We sell 5 mL pipette tips, filters and bench charging stands to laboratories, and our customers want a pipette to go with them. We need a hand-held electronic single-channel pipette that draws up and dispenses 500 to 5000 µL by air displacement.

1. Volume: 10,000 a year.
2. Dosing: steps no coarser than 5 µL, and no dose more than 50 µL out. At least 500 µL of extra air to blow out the last drop.
3. Tips: ours fit a cone 13 mm across at its end, 15 mm long, widening 0.05 mm per mm. They seat 13.5 mm deep, have a 16.4 mm rim and need about 14 N to push off. Rim height varies by up to 2 mm either way between types. Users press the pipette into racked tips with up to 30 N.
4. Filter: takes our 11 x 20 mm fibre plug.
5. Tip removal: by the thumb of the holding hand, with at most 25 N.
6. Handling: one hand, left or right. The part that the palm wraps is at most 35 x 45 mm. Keys need at most 4 N.
7. Size: at most 320 mm long and 240 g, with battery and filter but no tip.
8. Cleaning: everything that sample vapour reaches comes off without tools and stands 121 °C steam for 20 minutes. The rest is wiped with 70% ethanol.
9. Surroundings: 4 to 40 °C.
10. Power: rechargeable, with a battery that the user changes without tools. It charges in our stand, which touches two pads of about 3 mm on the sides of the head, 47.4 mm apart over their faces, or from our 5 V supply with its 2.35 x 0.7 mm plug. Service needs a micro-USB B port.
11. Each unit carries its user's name on a changeable paper slip, protected from wiping.

The designer's answer:

**What the dose asks of the piston**

The liquid's weight stretches the air cushion, so I allow 2% extra: 5100 µL for a 5000 µL dose. That is too little: with the tip as drawn, about 14 mL of air carries 110 mm of liquid, or 1.1 kPa, and stretches by 14 x 1.1/101 = 0.15 mL, or 3%. The chosen stroke must grow to about 22.7 mm, and its stop with it. The bought linear stepper moves 0.02 mm a step. A longer stroke lengthens the pipette twice, once in the piston chamber and once in the drive.

| Piston | Stroke for 5100 µL | One step | Length | Result |
|---|---|---|---|---|
| 12 mm | 45.1 mm | 2.3 µL | about 336 mm | too long |
| 17 mm | 22.5 mm | 4.5 µL | 291 mm | chosen |
| 20 mm | 16.2 mm | 6.3 µL | shorter | too coarse |

At 17 mm the piston sweeps 227 µL per mm. A further 3 mm gives 3 x 227 = 681 µL of blow-out air.

**Sealing without a precise moulded bore**

A seal carried on the piston would slide in a moulded bore. With 1° of draft, that bore changes by 2 x 25.5 x tan 1° = 0.9 mm over the travel, while a 2 mm ring squeezed 15% has only 0.6 mm on the diameter to give. So the ring stays still and a ground piston slides through it.

The 16.5 x 2 EPDM O-ring sits in a 20.4 mm gland: (20.4 - 17)/2 = 1.7 mm of room, or 15% squeeze. The gland is 2.4 mm long, so the ring fills 3.14/(1.7 x 2.4) = 77% of it. The ring can shift about 0.26 mm endways. Over its 100 mm² annulus that is 26 µL, half the permitted error. The return from blow-out therefore takes up this play before a dose is drawn, and a run of repeated doses starts with a discarded one.

**Moving the piston, yet letting it come off**

I estimate the seal's drag at 10 N, or 19 N at the tolerance limits; both are to be tested.

| Coupling | Finding |
|---|---|
| Return spring | must pull 19 N at its weakest, so the motor faces at least 38 N going down; it is rated 35 N |
| Screwed joint | has to be undone at each cleaning and forces the piston to the rod's line |
| Pot magnet, 60 N | pulls without backlash, lets the piston centre itself; chosen |

The piston must then be magnetic, hence stainless 430. It is a hollow cup with a flat 2 mm floor for the magnet.

The non-captive lead screw passes through the motor. A slider with wings on the frame's ribs stops it turning, and its flag cuts an optical sensor's beam below zero volume. Counted steps set every other position. Hard stops lie 0.5 mm beyond each end of the working travel.

**Tip cone, filter and steam**

Two holders screw together round the seal with a 28 x 1 thread, and onto the handle's collar with a 19 x 1 thread. The lower one carries the cone and a 10.3 mm bore that grips the 11 mm filter. Both are PVDF, for steam and for threads that are undone often. Just above the cone's lead-in, 30 N acts on π(6.5² - 5.27²) = 45 mm², which is 0.7 MPa.

**Pushing off tips with different rims**

The thumb button drives a 3 mm rod beside the motor, and the rod pushes a sleeve that surrounds the neck above the cone. Travel is 6 mm. The tip's taper lets go after about 1 mm.

A fixed sleeve would have to clear rims 2 mm high and still reach rims 2 mm low. With 0.5 mm of clearance over the highest, it meets the lowest after 4.5 mm and has 1.5 mm left, only 0.5 mm more than the taper needs. A small wheel on a threaded link shifts the sleeve 1.2 mm each way. The lowest rim is then met after 2.3 mm, which leaves 3.7 mm.

The return spring gives 3.5 N at rest and 0.57 N per mm. Before friction in the guides, the worst thumb force is 14 + 3.5 + 2.3 x 0.57 = 19 N.

**A handle that bends at the head**

The head leans back 35° and is 43 mm wide, against 30 mm for the grip. A one-piece housing would trap its moulding core, so front and rear shells meet on a seam that follows the bend. Stand contacts, mode keys and sockets sit on that seam, where each shell forms part of the opening.

The finger hook turns 20° either way for left or right hands, and a screw clamps it. With 25 N on the hook 20 mm out, and 12 mm from screw to rim, the clamp must hold 25 x 20/12 = 42 N; its wave washer gives 120 N.

The 400 mAh battery slides into the crown behind a door with two squeeze latches. A keyway lets it in one way only. The name slip lies under a clear snap-in window.

**Pieces and processes at 10,000 a year**

| Pieces | Material | Process and what it asks |
|---|---|---|
| Shells, door, hook, bezel, keys, display holder | PC-ABS | injection moulding; shell walls 1.8 mm, draft, cored bosses |
| Frame, collar | PA6-GF30 | injection moulding; stiff ribs, thread formed in the tool |
| Holders, link, stroke wheel | PVDF | injection moulding; drafted bores, threads from the tool |
| Ejector sleeve | PP | injection moulding; open back for a long core |
| Thumbwheel, slider, ejector button | acetal | injection moulding; sliding faces |
| Windows | PC | injection moulding; clear |
| Piston | stainless 430 | turned, then ground on the sealing diameter |
| Push rod, ejector rod | stainless 303 | turned from bar |
| Stand contacts | brass | turned, gold plated |
| Ejector spring | stainless 304 | coiled |
| Circuit board | FR4 | four layers |

Bought: motor with lead screw, magnet, O-ring, home sensor, display, encoder, switches, battery, spring contacts, filter and fasteners.

**Order of assembly**

1. Build the drive on its frame: slider, push rod, motor, sensor, ejector rod, clips, spring, button.
2. Fit switches, thumbwheel, contacts, display holder and display to the board.
3. Load bezel, windows, keys, stand contacts, board and drive into the front shell.
4. Close the rear shell with four screws. Fit collar and hook.
5. Fit magnet, piston, upper holder, O-ring and lower holder.
6. Join ejector sleeve, stroke wheel and link, and twist them onto the rod with the button held down.
7. Fit filter, battery and door. Calibrate by weighing.

**Check against the brief**

| Need | Verdict |
|---|---|
| 10,000 a year | met by the choice of processes |
| 500 to 5000 µL, steps up to 5 µL | steps met: 4.5 µL; range missed: the 22.5 mm stroke draws about 45 µL too little at 5000 µL and must grow to about 22.7 mm |
| Dose within 50 µL | to be tested by weighing, with the longer stroke |
| 500 µL blow-out | met: 681 µL |
| Tip fit, 30 N push | cone to the given sizes; seal and whole load path to be tested |
| Rims 2 mm high or low | met: 0.7 mm clearance, 3.7 mm of push |
| Filter | bore 10.3 mm; grip to be tested |
| Ejection up to 25 N | 19 N for a 14 N tip, before guide friction; to be tested |
| Left or right hand | met: hook turns 20° each way once its screw is loosened |
| Grip 35 x 45 mm | met: about 30 x 41 mm |
| Keys up to 4 N | met for the keys: 2.6 N; thumbwheel click 3.4 N by its lever, to be tested |
| 320 mm, 240 g | met: 291 mm, 210 g |
| Tool-free cleaning, 121 °C | parts come off by hand; steam cycles to be tested |
| Ethanol wiping; 4 to 40 °C | to be tested |
| Battery change, name slip | met: both snap open by hand; whether ethanol creeps in round the name window is to be tested |
| Stand, 5 V plug, USB | pads 47.4 mm apart, openings provided; charging to be tested |

Weak spots that stay open:

- At the highest estimated drag the motor has only 35/19 = 1.8 times the force it needs.
- A tip that grips harder than 20 N would exceed the thumb limit, and guide friction lowers that figure. The buyer must tell us how hard tips grip after a 30 N push.
- The magnet may resist a straight pull with up to 60 N, so the user tilts the piston off.
- The lower holder is over 5 mm thick at its bulge, which slows moulding and risks sinks. It must be cored thinner before tooling.
- The link leaves the collar when the button is fully down. The sleeve needs this to twist off, and chamfers lead the link back.
- PC-ABS under screw load may craze with ethanol, so the bosses need a soak test; if they craze, the shells' material must change.

design.py (build123d, millimetres) builds the pieces and their assembly, and ends with product, the parts list, where each made piece names the folder of its shop programs. Its other words: bodies: what moves as one, the first standing still; joins: how the copies of a body hold; joints: a tree, each at 0 in the pose drawn; after: joints that move first; holds_by: the pair that keeps a setting, or hand, or load; loose: taken away before the rest moves; flexible: thin and springy; stops: copies that meet at the end of a range; couples: gears, screws, belts and cables; followers: pushed along until they touch; springs: their two ends; order: each copy with the way it comes from, and how far; show: about six seconds of the product at work; stands: false if it is held, hung or bolted down; along: threaded on before the wire is fixed; prop: only held or worked on; pushed: stays until it is moved on; yearly: how many are made in a year; spec: the ratings, loads, sizes and flows of such a product; turn: leaves its place by turning; aside: pushed off its place meanwhile; harnesses: wires and cables with their ends, holds and runs, cut to length. Part 1 of 2:

FILE: design.py
"""Electronic single-channel pipette, 500 to 5000 microlitres."""
from functools import cache
from math import cos, hypot, pi, radians, sin, tan

from build123d import *


# The pipette's own axes: X from the cone's end toward the head, Z toward the keys.
WALL, PLAY, DRAFT = 1.8, 0.15, 1
SEAM, KNEE, LEAN = 3, 246, 35  # the seam runs along the handle, then leans back with the head
HEAD = Plane((KNEE, 0, SEAM), (cos(radians(LEAN)), 0, -sin(radians(LEAN))), (sin(radians(LEAN)), 0, cos(radians(LEAN))))
FRONT, REAR = 1, -1
ROWS = [  # x, half width, front and its fullness, back and its fullness
    (128, 11.5, 22, 0, -11, 0.15), (136, 11.8, 22.2, 0, -11.3, 0.15), (144, 12.3, 22.4, 0, -11.7, 0.1),
    (152, 13, 22.5, 0, -12.3, 0.05), (160, 13.6, 22.8, 0, -13, 0), (168, 14.2, 23.4, 0, -13.7, 0),
    (176, 14.6, 24.3, 0, -14.3, 0), (184, 14.8, 25.1, 0, -14.7, 0), (192, 14.9, 25.5, 0, -15, 0),
    (200, 14.9, 25.3, 0, -15, 0), (208, 14.9, 24.7, 0, -14.5, 0), (216, 15.4, 24.7, 0, -13.8, 0),
    (224, 17.2, 25, -0.15, -14.3, 0.1), (232, 19.8, 24.2, -0.15, -18.8, 0.3), (240, 21.3, 20.2, 0.15, -24.5, 0.4),
    (248, 21.5, 14.2, 0.65, -29.5, 0.45), (256, 21.2, 7.9, 0.95, -32.5, 0.5), (264, 20.5, 2.1, 1, -34.3, 0.55),
    (272, 19.6, -3.5, 1, -35, 0.65), (280, 18.5, -9.1, 1, -35, 0.65), (288, 17.2, -14.7, 1, -35, 0.65)]
SHELL_FOOT = 133
GRIP_FIRST, GRIP_PITCH, GROOVE = -14, 13, 0.3
GRIP_GROOVES = [(6.5, 13), (7.5, 17), (8.5, 18), (15, 26), (18, 21.5)]  # from and to, in Z
PANEL_AT, PANEL_SIZE = (170, 11), (17, 4.3)
TAG_X, TAG_L, TAG_W, TAG_DEEP = 167, 41, 12, 0.8
TAG_ROOM = 0.22  # for a paper slip under the window
LIP_T, LIP_H = 0.75, 1  # the seam's lap
LIP_GAPS = [(120, 147, 30), (239.5, 249.5, 30), (257.5, 264, 30), (270, 290, 13)]  # at collar, mode keys, stand contacts and sockets: from, to, half width
CASE_SCREWS, SCREW_SEAT, SCREW_JOINT = [(234, -8.8), (234, 8.8)], 3.8, 10  # under the hook; Z of their heads, and where the posts meet
CROWN_SCREWS, CROWN_SEAT, CROWN_JOINT = [(273.7, -15.2), (273.7, 15.2)], -19.3, -17.7  # behind the battery door
FRAME_PINS, PIN_D, PIN_TOP = [(172, -9), (172, 9)], 1.7, 8
PILOT, INSERT_HOLE = 1.75, 3.2

# The head's axes: U up the face, Y across it, W out of it.
FACE, CROWN, CROWN_R, CROWN_LEAN = 9, 41.5, 62, 6
CROWN_EDGE = {FRONT: 1.8, REAR: 3.5}
BEZEL_U, BEZEL_L, BEZEL_W, BEZEL_SINK = 25.2, 22.6, 30, 0.35
PANE_U, PANE_L, PANE_W, PANE_T = 27.2, 14.6, 25.4, 1
START_AT, START_SIZE = (-16.5, 0), (13, 10.4)
DIRECTION_AT, DIRECTION_SIZE = (-4.7, 0), (7.4, 6.4)
SPEED_AT, SPEED_SIZE = [(-0.7, 10), (-0.7, -10)], (6, 6)
FACE_KEYS = [(START_AT, START_SIZE), (DIRECTION_AT, DIRECTION_SIZE), *((at, SPEED_SIZE) for at in SPEED_AT)]
MODE_U, MODE_W, MODE_Y, MODE_SIZE = -1.2, -0.9, 19.4, (8, 6)
KEY_TRAVEL, KEY_SWITCH_H, CLICK_SWITCH_H = 0.25, 7, 2.5
KEY_FLOAT = 0.3  # play over keys and thumbwheel, so that no tolerance holds a switch down
SIDE_SWITCH_Y, SIDE_SWITCH_REACH, CLICK_U = 15.6, 2.1, 4.4
WHEEL_U, WHEEL_W, WHEEL_D, WHEEL_T, AXLE_D = 10.6, 1.5, 20.4, 3.8, 3
ENCODER_U, ENCODER_HEX, FORK_X = 16.2, 1.75, 251.6
CONTACT_U, CONTACT_Y, CONTACT_GRIP, CONTACT_HOLE = 18, 23, 3.7, 2.4
FINGER_Y = CONTACT_Y - CONTACT_GRIP - 4  # the spring fingers' pads
BOARD_TOP, BOARD_T, BOARD_EDGE = -2.5, 1, 17.95  # its edge stops the mode keys just past their switches' travel
BOARD_BACK = BOARD_TOP - BOARD_T
DISPLAY_PINS, PIN_HOLE = [(19.6, 5.4 + 1.5 * k) for k in range(5)], 0.7
DISPLAY_SIZE, DISPLAY_TOP = (16.8, 25.6, 2.4), FACE - WALL - 0.2  # the glass stands clear of the shell
HOLDER_PEGS, HOLDER_FEET, PEG_HOLE = [(23, 11.5), (23, -11.5)], [(29, 11.5), (29, -11.5)], 1.5
CELL_U, CELL_TOP, CELL_SIZE, CELL_CONTACT_U = 25.7, -5.3, (25, 25, 8), 24
BAY_Y, BAY_END, BAY_RIB_Y, CELL_KEY, RIB_T = 13.35, 36.9, 8, 1.5, 1.1
DOOR_U, DOOR_TOP, DOOR_BOTTOM, DOOR_WALL = 24.5, -4.6, -13.8, 2
LATCH_U, LATCH_W, LATCH_L, LATCH_H, BARB_Y = 20, -8, 5, 5.4, 19.1
HOOK_U, HOOK_SEAT, HOOK_SET, HOOK_PEG, HOOK_FLOOR = 3, -24, 20, 11, 1.3
HOOK_ROWS = [(-1.2, 5.2, 4.5, 22), (-6, 7, 4.3, 21.5), (-11, 8.4, 4.2, 20.5), (-15, 8.6, 4, 19), (-18.5, 7.9, 3.6, 16.5), (-20.8, 6.9, 2.8, 13), (-22, 6.2, 1.8, 8)]  # level, centre, thickness, width

# Liquid end. Piston
PISTON_D, PISTON_L, PISTON_X, PISTON_BORE, PISTON_FLOOR = 17, 33, 63, 15, 2
PISTON_LEAD = (0.6, 1.5)  # eases it into the O-ring: off the radius, long
MAGNET_D, MAGNET_T, MAGNET_L = 13, 4.5, 11.5
STROKE = round(5000 * 1.02 / (pi * PISTON_D ** 2 / 4), 1)  # the liquid's weight stretches the air cushion by 2% of the dose
PURGE, OVERRUN = 3, 0.5
CONE_D, CONE_L, CONE_TAPER, CONE_LEAD = 13, 15, 0.05, 0.6
FILTER_D, FILTER_L, FILTER_OUT = 11, 20, 7
TIP_L, TIP_WALL, TIP_ORIFICE, TIP_NOSE = 150, 0.6, 1.2, (5, 26)  # the disposable 5 mL tip; its nose: bore, long
TIP_SEAT, TIP_COLLAR_WALL, TIP_RIM, TIP_PLAY = 13.5, 0.8, (16.4, 1.5), 0.1  # its collar on the cone; its rim: across, high
TIP_BAND, TIP_SQUEEZE = (3, 5), 0.05  # its sealing band: from, to along the cone; press on the diameter
JOINT_X, JOINT_THREAD, GLAND_X, GLAND_L, GLAND_D = 83, 28, 87.5, 2.9, 20.4
GLAND_TOP, GLAND_NOSE = GLAND_X + GLAND_L, GLAND_X + 2.4  # a narrow nose keeps the O-ring in the gland without pressing it
GLAND_LEAD = (0.3, 0.7)  # eases the gland's mouth over the O-ring: on the radius, long
FLUTES = 10
COLLAR_X, COLLAR_L, COLLAR_FLOOR, NUT_THREAD, NUT_L = 129, 12, 2, 19, 8

# Drive
FOOT_X, MOTOR_PLATE_X, PLATE_T, PLATE_DRAFT = 137, 176, 2.5, 0.01
MOTOR_X, MOTOR_D, MOTOR_L, LEAD_SCREW_L = MOTOR_PLATE_X + PLATE_T, 22, 22, 55
MOTOR_SCREWS = [(3.75, 6.5), (-3.75, -6.5)]
COLLAR_SCREWS = [(-5.4, 0), (5.4, 0)]
RAIL_Y, RAIL_TOP, RAIL_BOTTOM, GUIDE_Y, GUIDE_T = 7.5, 4.2, -2.5, 4.1, 1.8
SLIDER_X, SLIDER_L = FOOT_X + PLATE_T + PURGE + OVERRUN, 8
SENSOR_X, SENSOR_Y, FLAG_L = 148.5, 7.8, PURGE + OVERRUN + 0.7
PUSH_ROD_X, PUSH_ROD_D, PUSH_ROD_END = PISTON_X + PISTON_FLOOR + MAGNET_L, 6, 5
PUSH_ROD_THREAD, PUSH_ROD_STUD, RELIEF_D, RELIEF_L = 3, 5, 2.3, 1.1
PUSH_ROD_L = SLIDER_X + SLIDER_L - PUSH_ROD_X

# Ejector
ROD_Z, ROD_D, ROD_X, ROD_L, EJECT = 16, 3, 131.5, 79, 6
ROD_HEAD, ROD_NECK_D, ROD_NECK_L = 1.3, 1.8, 1.85
CLIP_D, CLIP_T, CLIP_GROOVE = 2.3, 0.6, 0.7  # DIN 6799
CLIPS_X = [FOOT_X + PLATE_T - (ROD_Z - 3) * PLATE_DRAFT + EJECT, FOOT_X - CLIP_T]  # the stops, pressed and at rest
BUTTON_X, KNOB_X, SADDLE_END = 203, 215, 223
SPRING_D, SPRING_WIRE, SPRING_L = 4.4, 0.5, BUTTON_X - MOTOR_X
TRIM_X, TRIM_L, TRIM_D, TRIM_THREAD, TRIM_PITCH = 119.2, 4.6, 8.6, 4, 0.75
LINK_X, LINK_L, LINK_SIZE, LINK_STUD = 129.3, 5, (4.6, 6), 12.5
LINK_LIP, LINK_FLATS = ROD_X - LINK_X + ROD_HEAD + 0.2, 3
SLEEVE_WALL, SLEEVE_TOP = 1.4, 127.8
SLEEVE_ROWS = [  # x, centre, radius
    (CONE_L, 0, 8.6), (22, 0, 8.75), (29, 0, 8.9), (36, 0, 9.15), (44, 0.4, 10.1), (52, 1.3, 12.1), (60, 2.5, 14.5), (70, 3.8, 16.4),
    (80, 4.7, 17.1), (90, 5.2, 17), (100, 6.3, 15.5), (110, 8.4, 12.3), (119, 10.6, 9.4), (SLEEVE_TOP, 12, 8.6)]
SLEEVE_EDGE = [(35, -10), (42, -4.5), (50, 1), (60, 6.5), (70, 10.8), (80, 13.6), (92, 15), (104, 14.5), (116, 13.1), (130, 12.3)]

UP = (Align.CENTER, Align.CENTER, Align.MIN)
DOWN = (Align.CENTER, Align.CENTER, Align.MAX)


def across(x):
    """The plane square to the axis at x; it sketches in Y and Z."""
    return Plane.YZ.offset(x)


def flank(side, u, w, y):
    """A plane on one side of the head, looking outward."""
    return Plane(HEAD.from_local_coords((u, side * y, w)), HEAD.x_dir, (0, side, 0))


def level(x, w):
    """Z of the head's level w at x."""
    return SEAM + (w - (x - KNEE) * sin(radians(LEAN))) / cos(radians(LEAN))


def block(x0, x1, y0, y1, z0, z1):
    return Solid.make_box(abs(x1 - x0), abs(y1 - y0), abs(z1 - z0), Plane((min(x0, x1), min(y0, y1), min(z0, z1))))


def prism(outline, y0=-80, y1=80):
    """An outline in X and Z, drawn out along Y."""
    return Solid.extrude(Face(Wire.make_polygon([(x, y0, z) for x, z in outline])), (0, y1 - y0, 0))


def post(x, y, z0, z1, d, draft=0.6):
    """A round post along Z that is d across at z0 and widens toward z1."""
    return Solid.make_cone(d / 2, d / 2 + abs(z1 - z0) * tan(radians(draft)), abs(z1 - z0), Plane((x, y, z0), (1, 0, 0), (0, 0, z1 - z0)))


def arch(x, half, base, top, full):
    """Half of the body's outline at x: an ellipse at fullness 0, nearly square at 1."""
    blend = [(1, 0), (0.993 - 0.015 * full, 0.21 + 0.39 * full), (0.86 + 0.11 * full, 0.63 + 0.34 * full), (0.33 + 0.22 * full, 1.016 - 0.015 * full)]
    poles = [(x, half * a, base + (top - base) * b) for a, b in blend + [(-a, b) for a, b in blend[::-1]]]
    return Edge.make_bspline(poles, [0, 0, 0, 0, 1, 2, 3, 4, 5, 5, 5, 5], 3)


def beyond_seam(side):
    return prism([(80, SEAM), (KNEE, SEAM), (330, level(330, 0)), (330, side * 90), (80, side * 90)])


@cache
def body(side, inset=0.0):
    """The solid front or rear half of handle and head, inset from its skin."""
    sections, k = [], 2 if side == FRONT else 4
    for before, row, after in zip(ROWS[:1] + ROWS, ROWS, ROWS[1:] + ROWS[-1:]):
        wide, high = (inset * hypot(1, (after[i] - before[i]) / (after[0] - before[0])) for i in (1, k))
        curve = arch(row[0], row[1] - wide, min(SEAM, level(row[0], 0)) - side * 1.5, row[k] - side * high, row[k + 1])
        sections.append(Wire([curve, Edge.make_line(curve @ 1, curve @ 0)]))
    crown = Pos(CROWN, 0, 0) * Rot(0, -CROWN_LEAN, 0) * Solid.make_cylinder(CROWN_R - inset, 120, Plane((-CROWN_R, 0, -70), (0, 1, 0), (0, 0, 1)))
    half = Solid.make_loft(sections) - HEAD * (block(20, 80, -40, 40, -50, 20) - crown)
    if not inset:
        rim = half.faces().filter_by(GeomType.CYLINDER)[0].edges().sort_by(SortBy.LENGTH)[-1]
        half = half.fillet(CROWN_EDGE[side], [rim])
    return (half - beyond_seam(-side) - HEAD * block(-60, 60, -40, 40, FACE - inset, 40)).solid()


def collar_form(*stations):
    """The egg-shaped outline of the handle's foot, which widens toward the head; a station is x and an inset."""
    rings = []
    for x, inset in stations:
        grow = 0.035 * (x - COLLAR_X) - inset
        rings.append(Wire([arch(x, 12.1 + grow, SEAM, 22.4 + grow, 0), arch(x, 12.1 + grow, SEAM, -11.6 - grow, 0.15)]))
    return Solid.make_loft(rings, ruled=True)


def foot_lining():
    """It keeps the shells' wall full where they step down into the collar"""
    return block(120, 146.5, -20, 20, -20, 30) - Pos(0, 0, 0.3) * collar_form((COLLAR_X, 3), (COLLAR_X + COLLAR_L + 1, 3), (147, 1.2))


def seam_lip(play):
    """The rear shell's lip or, with play, its rebate in the front shell"""
    with BuildPart(mode=Mode.PRIVATE) as lip:
        for inset, high, mode in ((WALL - LIP_T - play, LIP_H + play, Mode.ADD), (WALL + 4 * play, 2 * LIP_H, Mode.SUBTRACT)):
            extrude(body(REAR, inset).faces().filter_by(GeomType.PLANE).sort_by(SortBy.AREA)[-2:], high, (0, 0, 1), mode=mode)
        add([block(x0 + play, x1 - play, play - half, half - play, -40, 10) for x0, x1, half in LIP_GAPS], mode=Mode.SUBTRACT)
    return lip.part


def pillow(length, width, bow, radius):
    """The outline of bezel and window: bowed at the top and the sides."""
    u, y = length / 2, width / 2
    with BuildSketch(mode=Mode.PRIVATE) as outline:
        with BuildLine():
            ThreePointArc((u - bow, 0.9 - y), (u, 0), (u - bow, y - 0.9))
            ThreePointArc((u - bow, y - 0.9), (-u / 3, y), (-u, y - 0.2))
            Line((-u, y - 0.2), (-u, 0.2 - y))
            ThreePointArc((-u, 0.2 - y), (-u / 3, -y), (u - bow, 0.9 - y))
        make_face()
        fillet(outline.vertices(), radius)
    return outline.sketch


SOCKETS = [(-8, 8.6, 3.1), (8, 5.4, 4.1)]  # micro-USB B serial port and 2.35 x 0.7 power jack: y, width, height


def socket_notches():
    """In the crown, on the seam; the last is the reset key's pinhole"""
    return [HEAD * block(36, 43, y - wide / 2, y + wide / 2, BOARD_TOP - 0.2, max(BOARD_TOP + high, 0.3)) for y, wide, high in SOCKETS + [(0, 1.4, 1.5)]]


@cache
def seam_fittings():
    """What both shells share on the seam: the bosses and pads to add, and the openings to cut."""
    with BuildPart() as bosses:
        for side in (1, -1):
            with Locations(flank(side, CONTACT_U, 0, CONTACT_Y)):
                Cone(3.1, 2.9, 3.2, align=DOWN)
            with BuildSketch(flank(side, MODE_U, MODE_W, MODE_Y)):
                Ellipse(MODE_SIZE[0] / 2 + 1.1, MODE_SIZE[1] / 2 + 1.1)
            extrude(amount=0.9)
    with BuildPart() as openings:
        add(block(120, COLLAR_X + COLLAR_L, -20, 20, -20, 30))
        add(collar_form((COLLAR_X, 1.3), (145, 1.3)), mode=Mode.SUBTRACT)
        add(prism([(120, -20), (SHELL_FOOT + 0.3, -20), (SHELL_FOOT, SEAM), (SHELL_FOOT + 0.3, 30), (120, 30)]))
        for side in (1, -1):
            with Locations(flank(side, CONTACT_U, 0, CONTACT_Y + 1)):
                Cylinder(CONTACT_HOLE / 2, 6, align=DOWN)
            with Locations(HEAD.from_local_coords((CONTACT_U, side * (CONTACT_Y - CONTACT_GRIP - 1), 0))):
                Box(4, 2, 4)
            with BuildSketch(flank(side, MODE_U, MODE_W, MODE_Y - 1)):
                Ellipse(MODE_SIZE[0] / 2 + PLAY, MODE_SIZE[1] / 2 + PLAY)
            extrude(amount=5)
            with BuildSketch(flank(side, MODE_U, MODE_W, MODE_Y)):
                Ellipse(MODE_SIZE[0] / 2 + 1.1, MODE_SIZE[1] / 2 + 1.1)
            extrude(amount=-1.6)
        add(socket_notches())
    return bosses.part, openings.part


def tag_oval(grow):
    return Solid.extrude(Face(Wire([Edge.make_ellipse(TAG_L / 2 + grow, TAG_W / 2 + grow, Plane((TAG_X, 0, 12)))])), (0, 0, 20))


TAG_LATCH, TAG_TOE = (TAG_X - TAG_L / 2 + 1.6, 19.4), (TAG_X + TAG_L / 2 - 1.2, 23.25)  # the edges that the window catches under: x, z


def make_front_shell():
    bosses, openings = seam_fittings()
    rebate, lining = seam_lip(0.1), foot_lining()
    with BuildPart() as inside:
        with BuildSketch(Plane.XY.offset(CROWN_JOINT)):  # a lug in each corner of the crown, with a nose that holds the board down
            with Locations(CROWN_SCREWS[1]):
                Polygon((-7, -1.75), (9, -2), (9, 5), (-1.9, 5), (-1.9, -0.5), (-7, -0.6), align=None)
            mirror(about=Plane.XZ)
        extrude(amount=5, taper=-0.6)
        add(prism([(260, CROWN_JOINT + 3.7), (290, CROWN_JOINT + 4.1), (290, 0), (260, 0)]), mode=Mode.SUBTRACT)
        with BuildSketch(Plane.XY.offset(SEAM)):  # ribs that the board lies on
            with Locations(CASE_SCREWS):
                Rectangle(11, RIB_T)
        extrude(amount=25, taper=-0.5)
        with BuildSketch(Plane((FORK_X, 0, -6))):  # the thumbwheel's fork, and two fingers that centre the board
            Rectangle(1.8, 5.4)
            with GridLocations(0, 2 * BOARD_EDGE, 1, 2):
                Rectangle(1.2, 5)
        extrude(amount=20, taper=-0.6)
        add(HEAD * block(-5, 12, -3, 3, -9, 0.6), mode=Mode.SUBTRACT)
        add(HEAD * block(-5, 12, -AXLE_D / 2 - PLAY, AXLE_D / 2 + PLAY, 0, WHEEL_W + AXLE_D / 2 + KEY_FLOAT), mode=Mode.SUBTRACT)
        add(HEAD * block(-25, 45, -BOARD_EDGE - 0.05, BOARD_EDGE + 0.05, -20, BOARD_TOP), mode=Mode.SUBTRACT)
        for x, y in CASE_SCREWS:
            add(post(x, y, SCREW_JOINT, 30, 4.4, 0.5))
            add(post(x, y, SCREW_JOINT, 0, 4.6), mode=Mode.SUBTRACT)
        with BuildSketch(Plane.XY.offset(RAIL_TOP)):
            with Locations([(x, y * 1.27) for x, y in FRAME_PINS]):
                SlotOverall(8.4, 3.8, rotation=90)
        extrude(amount=20, taper=-0.5)
        with BuildSketch(Plane((FOOT_X - 0.83, 0, SEAM))):  # the collar's screws draw the frame's foot plate onto these ribs
            with GridLocations(0, 16, 1, 2):
                Rectangle(1.5, 8.6)
        extrude(amount=18, taper=-0.5)
        add(block(TAG_LATCH[0] - 4, TAG_LATCH[0] + 1, -3.5, 3.5, TAG_LATCH[1], 25))
        add(body(FRONT, 1.0) + HEAD * block(2, 15, -19.1, 19.1, BOARD_BACK, 1) + HEAD * block(20, 37, -16.9, 16.9, BOARD_BACK, 1), mode=Mode.INTERSECT)
    with BuildPart() as grooves:
        with BuildSketch(Plane.XZ):
            for k, (low, high) in enumerate(GRIP_GROOVES):
                x = KNEE + (GRIP_FIRST - k * GRIP_PITCH) / cos(radians(LEAN))
                Polygon(*[(x + (z - SEAM) * tan(radians(LEAN)) + wide, z) for z, wide in ((low, -0.3), (low, 0.3), (high, 0.8), (high, -0.8))], align=None)
            with Locations(PANEL_AT):
                Ellipse(*PANEL_SIZE)
        extrude(amount=25, both=True)
        add(body(FRONT, GROOVE), mode=Mode.SUBTRACT)
    with BuildPart() as dish:  # the keys lie in a shallow dish that runs out toward the display
        with BuildSketch(HEAD * Pos(3, 0, FACE) * Rot(0, -1.1, 0)):
            with BuildLine():
                Spline((2, 14.8), (-10, 13.6), (-20, 9.6), (-28.6, 0), (-20, -9.6), (-10, -13.6), (2, -14.8))
                Line((2, -14.8), (2, 14.8))
            make_face()
        extrude(amount=3, dir=(0, 0, 1))
    with BuildPart() as shell:
        add(body(FRONT))
        add(bosses & beyond_seam(FRONT))
        with Locations((TAG_X - TAG_L / 2 - 2.4, 0, 20.3)):  # nail rest under the name tag
            Sphere(3, rotation=(90, 90, 0))
        add(body(FRONT, WALL) - lining, mode=Mode.SUBTRACT)
        add(inside.part)
        add(rebate, mode=Mode.SUBTRACT)
        add(openings, mode=Mode.SUBTRACT)
        add([grooves.part, dish.part, tag_oval(PLAY) - body(FRONT, TAG_DEEP)], mode=Mode.SUBTRACT)
        add([block(x - way * 0.05, x + way * 2, -1.4, 1.4, 18, 30) for (x, _), way in ((TAG_LATCH, 1), (TAG_TOE, -1))], mode=Mode.SUBTRACT)
        add(prism([(TAG_X - TAG_L / 2 + x, z) for x, z in ((-3, 24), (-1, 20.7), (0.7, 20.7), (0.75, 24))], -2.4, 2.4), mode=Mode.SUBTRACT)  # nail notch
        with BuildSketch(Plane.XY.offset(12)):  # the ejector button's opening; its rim backs the knob at the end of the stroke
            with Locations((KNOB_X - 1.65, 0)):
                RectangleRounded(18.1, 18, 2.5)
            with Locations((KNOB_X + 9, 0)):
                RectangleRounded(6, 11, 1.5, mode=Mode.SUBTRACT)
        extrude(amount=16, mode=Mode.SUBTRACT)
        with BuildSketch(HEAD * Pos(*START_AT, FACE - WALL)):  # seat of the start key's flange
            Ellipse(START_SIZE[0] / 2 + 1, START_SIZE[1] / 2 + 0.8)
        extrude(amount=2, dir=(0, 0, -1), mode=Mode.SUBTRACT)
        with BuildSketch(HEAD.offset(FACE - WALL - 0.01)):
            for at, (length, width) in FACE_KEYS:
                with Locations(at):
                    Ellipse(length / 2 + PLAY, width / 2 + PLAY)
            with Locations((WHEEL_U, 0)):
                RectangleRounded(WHEEL_T + 0.9, 18.4, 1.8)
            with Locations((PANE_U, 0)):
                add(pillow(PANE_L - 1.6, PANE_W - 1.6, 1.2, 1.5))
        extrude(amount=3, mode=Mode.SUBTRACT)
        with BuildSketch(HEAD.offset(FACE - BEZEL_SINK)):
            with Locations((BEZEL_U, 0)):
                add(pillow(BEZEL_L + 0.2, BEZEL_W + 0.2, 1.6, 3.6))
        extrude(amount=2, mode=Mode.SUBTRACT)
        for x, y in CASE_SCREWS:
            add(post(x, y, 17.8, 0, PILOT - 0.12), mode=Mode.SUBTRACT)
        for x, y in CROWN_SCREWS:
            add(post(x, y, CROWN_JOINT + 5, CROWN_SEAT, 1.4), mode=Mode.SUBTRACT)
        for x, y in FRAME_PINS:
            add(post(x, y, PIN_TOP + 5, 0, PIN_D + 0.05), mode=Mode.SUBTRACT)
    return shell.part


def door_room(gap):
    return HEAD * prism([(DOOR_U + gap, DOOR_BOTTOM + gap), (50, DOOR_BOTTOM + 3 * gap), (50, DOOR_TOP - 3 * gap), (DOOR_U + gap, DOOR_TOP - gap)])


def hook_seat(inset):
    """The round recess that the hook turns in; it flares toward the crown."""
    rims = [Edge.make_circle(16.2 + inset + deep / 2, Plane((HOOK_U + 3 + deep / 2, 0, HOOK_SEAT + inset - deep), (0, 1, 0), (0, 0, -1))) for deep in (0, 14)]
    return HEAD * Solid.make_loft([Wire([rim]) for rim in rims], ruled=True)


def make_rear_shell(drilled=True):
    bosses, openings = seam_fittings()
    lip, lining = seam_lip(0), foot_lining()
    cell_floor, cell_end = CELL_TOP - CELL_SIZE[2], CELL_U - CELL_SIZE[0] / 2 - 0.1
    with BuildPart() as inside:
        with BuildSketch(Plane((257, 0, -8))):  # the battery slides on two ribs; the higher one is its key
            with GridLocations(0, 2 * BAY_RIB_Y, 1, 2):
                Rectangle(22.5, RIB_T)
        extrude(amount=-30, taper=-0.5)
        for y, top in ((-10, cell_floor), (10, cell_floor + CELL_KEY)):
            add(HEAD * prism([(cell_end, top), (50, top), (50, top + 20), (cell_end - 14.8, top + 20)], 0, y), mode=Mode.SUBTRACT)
        add(HEAD * block(-5, 20, -10, 10, -9, 9), mode=Mode.SUBTRACT)
        with BuildSketch(Plane((262.5, 0, -6))):  # the bay's walls also bear the board and locate the door
            with GridLocations(0, 2 * BAY_Y, 1, 2):
                Rectangle(17, RIB_T)
        extrude(amount=-30, taper=-0.5)
        add(HEAD * block(BAY_END, 50, -20, 20, DOOR_BOTTOM, 0), mode=Mode.SUBTRACT)
        for x, y in CASE_SCREWS:
            add(post(x, y, 11, -30, 6.5))
        add(HEAD * block(-25, 45, -30, 30, BOARD_BACK, 20), mode=Mode.SUBTRACT)
        for x, y in CASE_SCREWS:  # spigots that locate the board and take the screws' load past it
            add(post(x, y, SCREW_JOINT, SCREW_SEAT, 4.2))
        with BuildSketch(Plane((1.3, 0, CROWN_JOINT))):  # lugs over the door's opening
            with Locations([(x, y * 1.11) for x, y in CROWN_SCREWS]):
                Rectangle(10, 8)
        add(extrude(amount=-9, taper=-0.6, mode=Mode.PRIVATE) - HEAD * block(20, 50, -30, 30, -20, DOOR_TOP))
        add(prism([(FOOT_X - 0.02, -3.3), (FOOT_X + 0.07, -12), (FOOT_X - 1.7, -12), (FOOT_X - 1.5, -3.3)], -12, 12))  # bears the frame's foot plate
        with BuildSketch(Plane.XY.offset(RAIL_BOTTOM)):
            with Locations([(x, y * 1.3) for x, y in FRAME_PINS]):
                SlotOverall(8, 2.6, rotation=90)
        extrude(amount=-13, taper=-0.6)
        add(body(REAR, 1.0) + block(225, 245, -13, 13, 0, 20), mode=Mode.INTERSECT)
        add(hook_seat(1.0), mode=Mode.SUBTRACT)
        for x, y in FRAME_PINS:
            add(post(x, y, PIN_TOP, RAIL_BOTTOM - 0.5, PIN_D))
        with Locations(HEAD * Pos(HOOK_U, 0, HOOK_SEAT + 1)):
            Cone(5.4, 3, 3, align=UP)
    with BuildPart() as shell:
        add(body(REAR))
        add(bosses & beyond_seam(REAR))
        add(hook_seat(0), mode=Mode.SUBTRACT)
        add(body(REAR, WALL) - hook_seat(WALL) - lining, mode=Mode.SUBTRACT)
        add(lip)
        add(door_room(0), mode=Mode.SUBTRACT)
        add(inside.part)
        add(openings, mode=Mode.SUBTRACT)
        for side in (1, -1):
            with Locations(flank(side, LATCH_U, LATCH_W, 17.2)):
                Box(LATCH_L, LATCH_H, 6, align=UP, mode=Mode.SUBTRACT)
            with Locations(HEAD.from_local_coords((CONTACT_U, side * CONTACT_Y, 0))):  # the contact's seat opens the way that the shell goes on
                Box(CONTACT_HOLE, 2 * CONTACT_GRIP + 1, 3, align=UP, mode=Mode.SUBTRACT)
        for x, y in CASE_SCREWS:
            add(post(x, y, SCREW_SEAT, -30, 4.5), mode=Mode.SUBTRACT)
            add(post(x, y, 0, 12, 2.3), mode=Mode.SUBTRACT)
        for x, y in CROWN_SCREWS:
            add([post(x, y, CROWN_SEAT, -25, 3.6), post(x, y, CROWN_SEAT - 1, CROWN_JOINT + 1, 2)], mode=Mode.SUBTRACT)
        with BuildSketch(HEAD * Pos(HOOK_U + HOOK_PEG + 0.3, 0, HOOK_SEAT)):  # the slot that ends the hook's swing
            Rectangle(4.8, 2 * HOOK_PEG * sin(radians(HOOK_SET)) + 2.45)
        extrude(amount=2.4, dir=(0, 0, 1), mode=Mode.SUBTRACT)
        if drilled:
            with Locations(HEAD * Pos(HOOK_U, 0, HOOK_SEAT)):  # 0.3 under the M2.5 insert's knurl
                Cylinder(INSERT_HOLE / 2, 9, mode=Mode.SUBTRACT)
    return shell.part


def make_battery_door():
    """In the head's axes. Its ribbed arms are squeezed to free the barbs."""
    with BuildPart() as door:
        with BuildSketch(Plane.XY.offset(LATCH_W + 1.3), Plane.XY.offset(LATCH_W - 1.3)):  # two ribs back the battery and straddle the bay's walls
            with Locations((BAY_END - 3, 0)):
                Rectangle(12, 40, align=(Align.MIN, Align.CENTER))
            with Locations((CELL_U, 0)):
                Trapezoid(2 * BAY_Y + 8.8, CELL_SIZE[0] + 0.2, 82, rotation=-90, mode=Mode.SUBTRACT)
        extrude(amount=RIB_T / 2, both=True)
        add(HEAD.to_local_coords(body(REAR, 1.0)), mode=Mode.INTERSECT)
        add(HEAD.to_local_coords((body(REAR) - body(REAR, DOOR_WALL)) & door_room(PLAY)))
        ribs = Part() + [block(26 + 3 * k, 27.2 + 3 * k, -30, 30, -11, -5.8) for k in range(3)]
        add(ribs - HEAD.to_local_coords(body(REAR, GROOVE)), mode=Mode.SUBTRACT)
        catch = LATCH_U + LATCH_L / 2 - 0.05
        with BuildSketch(Plane.XY.offset(LATCH_W)):  # latch tongues
            Polygon((catch - 4, 16.5), (38.9, 15.9), (37.8, 17.4), (DOOR_U + PLAY, 18.7), (DOOR_U + PLAY, 17.8), (catch, 17.9), (catch, BARB_Y), (catch - 0.8, BARB_Y), (catch - 4, 17.6), align=None)
            mirror(about=Plane.XZ)
        extrude(amount=LATCH_H / 2 - 0.3, both=True)
    return door.part


def make_hook():
    """About its screw; the seat is z = 0."""
    with BuildPart() as hook:
        with BuildSketch(Plane((3, 0, 0))):
            Ellipse(15, 11.8)
        extrude(amount=-4)
        with Locations((3, 0, 66.7)):
            Sphere(70, rotation=(90, 0, 0), mode=Mode.INTERSECT)
        for z, u, thick, wide in HOOK_ROWS:
            with BuildSketch(Plane((u, 0, z))):
                with BuildLine():
                    for way in (1, -1):
                        add(arch(0, wide / 2, 0, way * thick / 2, 0.5).rotate(Axis.Y, 90))
                make_face()
        loft()
        with Locations((HOOK_PEG, 0, 0)):
            Cylinder(1.2, 1.6, align=UP)
        Cylinder(1.4, 8, mode=Mode.SUBTRACT)
        with Locations((0, 0, -HOOK_FLOOR)):
            Cylinder(3.15, 2.9, align=DOWN, mode=Mode.SUBTRACT)
    return hook.part


def make_name_window():
    """Its toe hooks under the shell; its latch is sloped, so that a nail lifts it."""
    with BuildPart() as window:
        add((body(FRONT, -0.45) - body(FRONT, TAG_DEEP - 0.02)) & tag_oval(0))
        add(body(FRONT, TAG_DEEP - TAG_ROOM) & tag_oval(-1) & block(TAG_LATCH[0] + 2, TAG_TOE[0] - 2, -9, 9, 0, 30), mode=Mode.SUBTRACT)
        add(Pos(TAG_LATCH[0], 0, TAG_LATCH[1]) * prism([(0, 2.8), (0, 0.1), (-0.38, -0.9), (0.1, -1.6), (1, -1.6), (1, 2.8)], -1.25, 1.25))
        add(Pos(TAG_TOE[0], 0, TAG_TOE[1]) * prism([(0, 1.6), (0, 0), (0.6, 0), (0.6, -0.7), (0.2, -1.1), (-1.1, -1.1), (-1.1, 1.6)], -1.25, 1.25))
    return window.part


def make_bezel():
    with BuildPart() as bezel:
        with BuildSketch():
            add(pillow(BEZEL_L, BEZEL_W, 1.6, 3.5))
        extrude(amount=PANE_T + 0.2)
        fillet(bezel.edges().group_by(Axis.Z)[-1], 0.6)
        with BuildSketch(Plane((PANE_U - BEZEL_U, 0, 0))):
            add(pillow(PANE_L + 0.2, PANE_W + 0.2, 1.3, 2.1))
        extrude(amount=2, mode=Mode.SUBTRACT)
    return bezel.part


def make_display_window():
    with BuildPart() as pane:
        with BuildSketch():
            add(pillow(PANE_L, PANE_W, 1.3, 2))
        extrude(amount=PANE_T)
    return pane.part


def make_display_holder():
    """In the head's axes. It stands on the board and carries the glass"""
    length, width, thick = DISPLAY_SIZE
    with BuildPart() as holder:
        with Locations((PANE_U, 0, DISPLAY_TOP - thick - 1.2)):
            add(block(1.8 - length / 2, length / 2, -width / 2, width / 2, 0, 2.8))
            add([block(1.8 - length / 2, -2.2, -width / 2 - 1.3, width / 2 + 1.3, 0, 2.8), block(0, length / 2 + 1.3, -6, 6, 0, 2.8)])
        with Locations((PANE_U, 0, DISPLAY_TOP)):
            Box(length + 0.2, width + 0.2, thick, align=DOWN, mode=Mode.SUBTRACT)
        for u, y in HOLDER_PEGS + HOLDER_FEET:
            add(post(u, y, BOARD_TOP, DISPLAY_TOP - thick - 1, 2.3, DRAFT))
        with Locations([(u, y, BOARD_TOP) for u, y in HOLDER_PEGS]):
            Cylinder(PEG_HOLE / 2 + 0.04, BOARD_T, align=DOWN)
    return holder.part


def key(size, high, dome, stem):
    """A hollow, domed key; z = 0 is the inside of the shell, which traps its flange."""
    r = size[1] / 2
    with BuildPart() as cap:
        with BuildSketch(Plane.XZ):
            with BuildLine():
                Polyline((0, high + dome), (0, -stem), (0.9, -stem), (1, high + dome - 1.4), (r - 1.1, high - 0.8), (r - 1, -1.1), (r + 0.5, -1.1),
                         (r + 0.5, -KEY_FLOAT), (r - 0.04, -KEY_FLOAT), (r - 0.08, high))
                Bezier((r - 0.08, high), (r - 0.3, high + dome), (0, high + dome))
            make_face()
        revolve()
        if size[0] != size[1]:
            scale(by=(size[0] / size[1], 1, 1), about=(0, 0, 0))
    return cap.part


KEY_STEM = FACE - WALL - BOARD_TOP - KEY_SWITCH_H


def make_start_key():
    return key(START_SIZE, 2.1, 1.2, KEY_STEM)


def make_direction_key():
    return key(DIRECTION_SIZE, 2.4, 0.8, KEY_STEM)


def make_speed_key():
    return key(SPEED_SIZE, 2.4, 0.8, KEY_STEM)


def make_mode_key():
    return key(MODE_SIZE, 2.2, 0.6, MODE_Y - SIDE_SWITCH_Y - SIDE_SWITCH_REACH)


def make_thumbwheel():
    with BuildPart() as wheel:
        Cylinder(WHEEL_D / 2, WHEEL_T)
        fillet(wheel.edges().filter_by(GeomType.CIRCLE), 1.3)
        with BuildSketch(Plane.XY.offset(WHEEL_T / 2), Plane.XY.offset(-WHEEL_T / 2)):
            Circle(6.5)
            Circle(2, mode=Mode.SUBTRACT)
        extrude(amount=1, both=True, mode=Mode.SUBTRACT)
        with Locations((0, 0, CLICK_U - WHEEL_U - 1)):  # the axle rests on the click switch
            Cylinder(AXLE_D / 2, ENCODER_U - CLICK_U - 0.7, align=UP)
        with BuildSketch():  # hexagon for the encoder, short enough to rock in it
            RegularPolygon(ENCODER_HEX / 2 - 0.02, 6, major_radius=False)
        extrude(amount=ENCODER_U - WHEEL_U + 0.1)
    return wheel.part


def turned(outline):
    """A round piece along Z from its half outline (radius, z)."""
    with BuildPart(mode=Mode.PRIVATE) as piece:
        with BuildSketch(Plane.XZ):
            Polygon(*outline, align=None)
        revolve()
    return piece.part


CONTACT_NECK = CONTACT_HOLE / 2 + 0.04  # the shells nip it
CONTACT_OUTLINE = [(0, 0.7), (1.4, 0.7), (1.7, 0.4), (1.7, 0), (CONTACT_NECK, 0), (CONTACT_NECK, -CONTACT_GRIP), (1.7, -CONTACT_GRIP), (1.7, -CONTACT_GRIP - 1), (0, -CONTACT_GRIP - 1)]


def make_stand_contact():
    return turned(CONTACT_OUTLINE)


def board_u(x):
    """Where a post along Z at x passes through the board."""
    return round(HEAD.to_local_coords(Vector(x, 0, level(x, BOARD_TOP - BOARD_T / 2))).X, 2)


BOARD_HALF = [(-21.5, 9), (-16, 13.5), (-5.5, BOARD_EDGE), (14, BOARD_EDGE), (30.8, 16.7), (30.8, 13.1), (31.5, 12.4), (38.45, 12.4), (39.6, 3.4)]
BOARD_OUTLINE = BOARD_HALF + [(u, -y) for u, y in BOARD_HALF[::-1]]
BOARD_SPIGOTS, SPIGOT_SLOT = [(board_u(x), y) for x, y in CASE_SCREWS], (6, 4.35)  # the spigots lean, so their holes are slots
BOARD_SLOT = (WHEEL_T + 1.2, WHEEL_D, 1)


def make_board():
    with BuildPart() as board:
        with BuildSketch():
            Polygon(*BOARD_OUTLINE[::-1], align=None)
            with Locations(BOARD_SPIGOTS):
                SlotOverall(*SPIGOT_SLOT, mode=Mode.SUBTRACT)
            for places, d in ((HOLDER_PEGS, PEG_HOLE), (DISPLAY_PINS, PIN_HOLE)):
                with Locations(places):
                    Circle(d / 2, mode=Mode.SUBTRACT)
            with Locations((WHEEL_U, 0)):
                RectangleRounded(*BOARD_SLOT, mode=Mode.SUBTRACT)
        extrude(amount=BOARD_T)
    return board.part


def make_collar():
    with BuildPart() as collar:
        add(collar_form((COLLAR_X, 0), (COLLAR_X + COLLAR_L, 0)))
        add(collar_form((COLLAR_X + COLLAR_FLOOR, 1.25), (145, 1.25)), mode=Mode.SUBTRACT)
        with Locations(across(COLLAR_X)):  # threaded spigot, guides of push rod and link, room for the clip
            Cylinder(NUT_THREAD / 2, NUT_L, align=DOWN)
            Cone(7.85, 7.7, NUT_L, align=DOWN, mode=Mode.SUBTRACT)
            Cylinder(PUSH_ROD_D / 2 + 0.12, 6, mode=Mode.SUBTRACT)
            with Locations(COLLAR_SCREWS):
                Cylinder(1.2, 6, mode=Mode.SUBTRACT)
            with Locations((0, ROD_Z)):
                Box(LINK_SIZE[0] + 2 * PLAY, LINK_SIZE[1] + 2 * PLAY, 6, mode=Mode.SUBTRACT)
            with Locations((0, ROD_Z, COLLAR_FLOOR)):
                Cylinder(3.5, 0.75, align=DOWN, mode=Mode.SUBTRACT)
        with Locations((COLLAR_X - 1.6, 0, 22)):  # notch in front of the ejector's coupling
            Cylinder(2.6, 6, mode=Mode.SUBTRACT)
    return collar.part


def make_frame():
    """Two rails with guide ribs between the foot plate and the motor plate"""
    with BuildPart() as frame:
        with BuildSketch():
            with Locations([((FOOT_X + MOTOR_X) / 2, side * RAIL_Y) for side in (1, -1)]):
                Rectangle(MOTOR_X - FOOT_X - 1, 1.8)
        plan = frame.pending_faces[:]
        extrude(amount=RAIL_TOP, taper=DRAFT)
        extrude(plan, amount=RAIL_BOTTOM, taper=9)
        for side in (1, -1):
            for end in (RAIL_TOP, RAIL_BOTTOM):
                with Locations(Plane((SENSOR_X, side * SENSOR_Y, 0), (1, 0, 0), (0, 0, end))):
                    Cone(2.2, 2.1 if end > 0 else 1.6, abs(end), align=UP)
            add(block(FOOT_X + 1, MOTOR_X - 1, side * GUIDE_Y, side * RAIL_Y, -GUIDE_T / 2, GUIDE_T / 2))
            add(block(SLIDER_X + SLIDER_L + STROKE + OVERRUN, MOTOR_X - 1, side * GUIDE_Y, side * RAIL_Y, -2.4, 2.4))
        for x, y in FRAME_PINS:  # ears that the shells' posts clamp
            add(prism([(x - 2.4, 0), (x - 2.3, RAIL_BOTTOM), (x + 2.3, RAIL_BOTTOM), (x + 2.4, 0), (x + 2.3, RAIL_TOP), (x - 2.3, RAIL_TOP)], y * 0.8, y * 1.22))
        for x, r in ((FOOT_X, 6), (MOTOR_PLATE_X, 10.5)):
            with BuildSketch(across(x)):
                Circle(r)
                Polygon((-8.5, 0), (-8, -2.6), (8, -2.6), (8.5, 0), (8.5, 5), (3, ROD_Z + 1), (-3, ROD_Z + 1), (-8.5, 5), align=None)
                with Locations((0, ROD_Z)):
                    Circle(3.3)
                    Circle(ROD_D / 2 + 0.12, mode=Mode.SUBTRACT)
                Circle(PUSH_ROD_D / 2 + 0.15 if x == FOOT_X else 4.05, mode=Mode.SUBTRACT)
                with Locations(MOTOR_SCREWS):  # in the foot plate, the way for their key
                    Circle(1.15, mode=Mode.SUBTRACT)
            plate = extrude(amount=PLATE_T, mode=Mode.PRIVATE)
            inner, lean = (x + PLATE_T, -PLATE_DRAFT) if x == FOOT_X else (x, PLATE_DRAFT)
            add(plate - prism([(inner + 25 * lean, -25), (inner, 0), (inner + 25 * lean, 25), (SENSOR_X, 0)]))
        with Locations(across(COLLAR_X + COLLAR_FLOOR)):
            with Locations(COLLAR_SCREWS):
                Cylinder(2.2, FOOT_X - COLLAR_X - COLLAR_FLOOR, align=UP)
                Cylinder(PILOT / 2, 6.5, align=UP, mode=Mode.SUBTRACT)
        with Locations(FRAME_PINS):
            Cylinder(PIN_D / 2 + 0.2, 10, mode=Mode.SUBTRACT)
        with Locations([(SENSOR_X, side * SENSOR_Y) for side in (1, -1)]):
            Cylinder(PILOT / 2, 10, mode=Mode.SUBTRACT)
    return frame.part


def make_slider():
    """Its wings ride on the frame's ribs and keep the lead screw from turning. Its flag cuts the beam everywhere below home, and nowhere above"""
    edge = SENSOR_X - SLIDER_X
    with BuildPart() as slider:
        for length in (-edge, SLIDER_L - edge):
            with BuildSketch(Plane.XY.offset(edge)):
                Circle(3.85)
                with Locations((0, GUIDE_T / 2 + 1)):
                    Rectangle(10.7, 1.6)
            extrude(amount=length, taper=0.5)
        with BuildSketch(Plane.XY.offset(edge)):
            with Locations((0, 5.2)):
                Rectangle(1.3, 4.6)
        extrude(amount=FLAG_L, taper=0.6)
        Cylinder(PUSH_ROD_END / 2 - 0.04, 30, mode=Mode.SUBTRACT)
    return slider.part


def make_push_rod():
    """M3 into the pot magnet, knurled under the slider, tapped M3 for the lead screw"""
    r, end, stud, seat = PUSH_ROD_D / 2, PUSH_ROD_END / 2, PUSH_ROD_THREAD / 2, PUSH_ROD_L - SLIDER_L
    return turned([(0, -PUSH_ROD_STUD), (stud - 0.4, -PUSH_ROD_STUD), (stud, 0.4 - PUSH_ROD_STUD), (stud, -RELIEF_L), (RELIEF_D / 2, -RELIEF_L), (RELIEF_D / 2, 0), (r, 0), (r, seat), (end, seat),
                   (end, PUSH_ROD_L - 0.3), (end - 0.3, PUSH_ROD_L), (stud, PUSH_ROD_L), (stud, PUSH_ROD_L - 6.5), (1.25, PUSH_ROD_L - 6.5), (1.25, PUSH_ROD_L - 8.5), (0, PUSH_ROD_L - 9.25)])


def make_piston():
    """A ground, polished and greased cup of magnetic stainless steel. Its floor hangs on the pot magnet without backlash, free to turn and to centre in the seal"""
    r, bore = PISTON_D / 2, PISTON_BORE / 2
    return turned([(0, 0), (r - PISTON_LEAD[0], 0), (r, PISTON_LEAD[1]), (r, PISTON_L - 0.3), (r - 0.3, PISTON_L), (bore, PISTON_L), (bore, PISTON_FLOOR), (0, PISTON_FLOOR)])


def holder_rib(thin_end, thick_end):
    """A straight rib between two places (x, radius) on a holder's skin."""
    return Solid.make_loft([(across(x) * Pos(0, r - 0.5) * Face.make_rect(wide, 1)).outer_wire() for (x, r), wide in ((thin_end, 0.7), (thick_end, 1.2))], ruled=True)


def make_upper_holder():
    bore, nut = PISTON_D / 2 + 0.2, COLLAR_X - NUT_L - 0.5
    with BuildPart() as holder:
        with BuildSketch():
            with BuildLine():
                ThreePointArc((JOINT_X, 16), (89, 15.7), (95, 14.9))  # the band round the joint
                Line((95, 14.9), (95, 14.55))
                Spline((95, 14.55), (101, 12.7), (112, 11.5), tangents=((1, -0.3), (1, -0.02)))
                Polyline((112, 11.5), (COLLAR_X, 11.2), (COLLAR_X, NUT_THREAD / 2), (nut, NUT_THREAD / 2), (nut, bore + 0.35), (GLAND_NOSE, bore), (GLAND_NOSE, 9.55), (GLAND_TOP, 9.65),
                         (GLAND_TOP, 10.4), (98, 10.5), (98, 11.6), (92, 13.2), (GLAND_TOP, JOINT_THREAD / 2), (JOINT_X, JOINT_THREAD / 2), (JOINT_X, 16))
            make_face()
        revolve(axis=Axis.X)
        for k in range(FLUTES):  # low grip ribs
            add(holder_rib((111, 11.45), (95, 14.5)).rotate(Axis.X, k * 360 / FLUTES))
    return holder.part


def make_lower_holder():
    bore, seat, cone = PISTON_D / 2 + 0.2, FILTER_L - FILTER_OUT, (CONE_D + CONE_L * CONE_TAPER) / 2
    with BuildPart() as flute:
        with BuildSketch():
            SlotCenterToCenter(20, 6.4)
            split(bisect_by=Plane.XZ)
        revolve(axis=Axis.X)
    with BuildPart() as holder:
        with BuildSketch():
            with BuildLine():
                Spline((45, 7.2), (52, 7.9), (60, 10.3), (67, 11.9), (74, 13.2), (82, 15.7), tangents=((1, 0.01), (1, 0.3)))
                Polyline((82, 15.7), (JOINT_X, 15.7), (JOINT_X, JOINT_THREAD / 2), (GLAND_TOP - 0.9, JOINT_THREAD / 2), (GLAND_TOP - 0.9, 12.4), (80, 12.25), (80, 11.25), (GLAND_TOP - 0.1, 11.1), (GLAND_TOP - 0.1, GLAND_D / 2 + GLAND_LEAD[0]),
                         (GLAND_TOP - 0.1 - GLAND_LEAD[1], GLAND_D / 2 + 0.03), (GLAND_X, GLAND_D / 2), (GLAND_X, bore + 0.26), (59.3, bore), (48, 4.55), (seat, 4.9), (seat, FILTER_D / 2 - 0.35), (0.5, FILTER_D / 2 - 0.23), (0, FILTER_D / 2),
                         (0, CONE_D / 2 - 0.25), (CONE_LEAD, CONE_D / 2), (CONE_L, cone), (45, 7.2))
            make_face()
        revolve(axis=Axis.X)
        for k in range(FLUTES):
            add(Rot(k * 360 / FLUTES, 0, 0) * Pos(68.5, 0, 15.8) * Rot(0, -2.5, 0) * Rot(-90, 0, 0) * flute.part, mode=Mode.SUBTRACT)
            add(holder_rib((45.5, 7.1), (61, 10.45)).rotate(Axis.X, (k + 0.5) * 360 / FLUTES))  # ribs on the neck
    return holder.part


def sleeve_form(inset):
    return Solid.make_loft([Wire([Edge.make_circle(r - inset, Plane((x, 0, z), (0, 0, -1), (1, 0, 0)))]) for x, z, r in SLEEVE_ROWS])

def sleeve_back():
    """What is cut away behind the sleeve's edge."""
    edge = Edge.make_spline([(x, -60, z) for x, z in SLEEVE_EDGE])
    rest = Wire.make_polygon([edge @ 1, (170, -60, SLEEVE_EDGE[-1][1]), (170, -60, -60), (SLEEVE_EDGE[0][0], -60, -60), edge @ 0], close=False)
    return Solid.extrude(Face(Wire([edge, *rest.edges()])), (0, 120, 0))


def stud_bore(length):
    """Its flats keep the link in line with the sleeve"""
    half = LINK_FLATS / 2 + 0.07
    return across(TRIM_X - 2.7) * Pos(0, ROD_Z) * (Solid.make_cylinder(TRIM_THREAD / 2 + 0.1, length) & block(-3, 3, -half, half, 0, length))


def make_ejector_sleeve():
    with BuildPart() as sleeve:
        add(sleeve_form(0))
        add(sleeve_form(SLEEVE_WALL) - prism([(TRIM_X - 2, -10), (140, -10), (140, 30), (TRIM_X - 2.8, 30)]), mode=Mode.SUBTRACT)
        add(sleeve_back(), mode=Mode.SUBTRACT)
        with BuildSketch(Plane((TRIM_X + TRIM_L / 2, 0, 11))):  # the stroke wheel's window
            Rectangle(TRIM_L + 2 * PLAY, TRIM_D + 0.5)
        extrude(amount=12, taper=-0.6, mode=Mode.SUBTRACT)
        add(stud_bore(15), mode=Mode.SUBTRACT)
    return sleeve.part


def make_stroke_wheel():
    with BuildPart() as wheel:
        with BuildSketch():
            Circle(TRIM_D / 2)
            Circle(TRIM_THREAD / 2, mode=Mode.SUBTRACT)
            with PolarLocations(TRIM_D / 2 + 1.85, 14):
                Circle(2, mode=Mode.SUBTRACT)
        extrude(amount=TRIM_L)
    return wheel.part


def make_ejector_link():
    """A threaded stud with two springy jaws that snap sideways onto the rod's neck; the anvil between them takes the push"""
    floor, throat = ROD_X - LINK_X, ROD_NECK_D / 2 - 0.25
    with BuildPart() as link:
        Box(*LINK_SIZE, LINK_L, align=UP)
        chamfer(link.edges().group_by(Axis.Z)[-1], 0.5)  # leads it back into the collar
        with BuildSketch():
            Circle(TRIM_THREAD / 2)
            Rectangle(2 * TRIM_THREAD, LINK_FLATS, mode=Mode.INTERSECT)
        extrude(amount=-LINK_STUD)
        add(block(-3, 3, -2.2, 2.2, floor, LINK_LIP), mode=Mode.SUBTRACT)
        for side in (1, -1):
            add(block(-3, 3, side * 1.6, side * 2.2, 0.8, LINK_LIP), mode=Mode.SUBTRACT)
        with BuildSketch(Plane.XY.offset(floor)):
            Polygon((-2.4, 0), (2.4, 0), (2.4, 1.1), (1, throat), (-1, throat), (-2.4, 1.1), align=None)
            mirror(about=Plane.XZ)
            Circle(ROD_NECK_D / 2 + 0.05)
        extrude(amount=LINK_L, mode=Mode.SUBTRACT)
    return link.part


ROD_GROOVES = [(ROD_HEAD, ROD_NECK_L, ROD_NECK_D), *((x - ROD_X - 0.05, CLIP_GROOVE, CLIP_D) for x in CLIPS_X)]  # from, width, diameter


def make_ejector_rod():
    with BuildPart() as rod:
        Cylinder(ROD_D / 2, ROD_L, align=UP)
        chamfer(rod.edges().filter_by(GeomType.CIRCLE), 0.3)
        for z, width, d in ROD_GROOVES:
            with BuildSketch(Plane.XY.offset(z)):
                Circle(ROD_D)
                Circle(d / 2, mode=Mode.SUBTRACT)
            extrude(amount=width, mode=Mode.SUBTRACT)
    return rod.part


def saddle_form(inset, way):
    grows = [(x, way * 0.012 * abs(x - KNOB_X) - inset) for x in (BUTTON_X, KNOB_X, SADDLE_END)]
    return Solid.make_loft([Wire([Edge.make_ellipse(19.4 + g, 12.5 + g, Plane((x, 0, SEAM), (0, 0, -1), (1, 0, 0)))]) for x, g in grows], ruled=True)


def make_ejector_button():
    with BuildPart() as button:
        with BuildSketch(across(KNOB_X)):
            with BuildLine():
                Polyline((0, 37), (0, 19), (4.2, 19), (4.2, 24.5))
                ThreePointArc((4.2, 24.5), (5.2, 26.2), (5.3, 28.2))
                ThreePointArc((5.3, 28.2), (4.3, 32.2), (2.3, 35.8))
                ThreePointArc((2.3, 35.8), (1.3, 36.68), (0, 37))
            make_face()
        revolve(axis=Axis((KNOB_X, 0, 0), (0, 0, 1)))
        for z, r in ((29, 4.6), (31, 4.1), (33, 3.4)):  # thumb ribs
            with Locations((KNOB_X + 0.9, 0, z)):
                Cylinder(r, 0.9)
        add(saddle_form(0, -1))  # the saddle closes the shell's opening
        add(saddle_form(1.5, 1), mode=Mode.SUBTRACT)
        add(block(190, 230, -9.2, 9.2, 15, 40), mode=Mode.INTERSECT)
        with BuildSketch(across(BUTTON_X)):  # the rod's socket
            with Locations((0, ROD_Z)):
                Circle(3)
                Rectangle(6, 5.5, align=(Align.CENTER, Align.MIN))
        extrude(amount=9, taper=DRAFT)
        with Locations(across(BUTTON_X) * Pos(0, ROD_Z)):
            Cylinder(ROD_D / 2 - 0.04, ROD_X + ROD_L - BUTTON_X, align=UP, mode=Mode.SUBTRACT)
        add(post(KNOB_X, 0, 34, 18, 4.8, 1), mode=Mode.SUBTRACT)
    return button.part


def make_ejector_spring():
    with BuildPart() as spring:
        Cylinder(SPRING_D / 2, SPRING_L, align=UP)
        Cylinder(SPRING_D / 2 - SPRING_WIRE, SPRING_L, align=UP, mode=Mode.SUBTRACT)
    return spring.part


def make_motor():
    with BuildPart() as motor:
        Cylinder(MOTOR_D / 2, MOTOR_L, align=UP)
        Cylinder(4, 1.5, align=DOWN)
        Cylinder(1.8, 3 * MOTOR_L, mode=Mode.SUBTRACT)
        with Locations(MOTOR_SCREWS):
            Cylinder(1, 4.5, align=UP, mode=Mode.SUBTRACT)
    return motor.part


def make_lead_screw():
    return turned([(0, -5), (1.5, -5), (1.5, 0), (1.75, 0), (1.75, LEAD_SCREW_L), (0, LEAD_SCREW_L)])


def make_pot_magnet():
    bore, floor = PUSH_ROD_THREAD / 2, MAGNET_L - 6
    return turned([(0, 0), (MAGNET_D / 2, 0), (MAGNET_D / 2, MAGNET_T), (3, MAGNET_T), (3, MAGNET_L), (bore, MAGNET_L), (bore, floor), (0, floor)])


def make_home_sensor():
    with BuildPart() as sensor:
        with BuildSketch():
            SlotCenterToCenter(2 * SENSOR_Y, 4.2, rotation=90)
            with Locations((0, SENSOR_Y), (0, -SENSOR_Y)):
                Circle(1.2, mode=Mode.SUBTRACT)
        extrude(amount=1.2)
        Box(4.2, 11, 6, align=UP)
        Box(5, 3, 4, align=UP, mode=Mode.SUBTRACT)
    return sensor.part
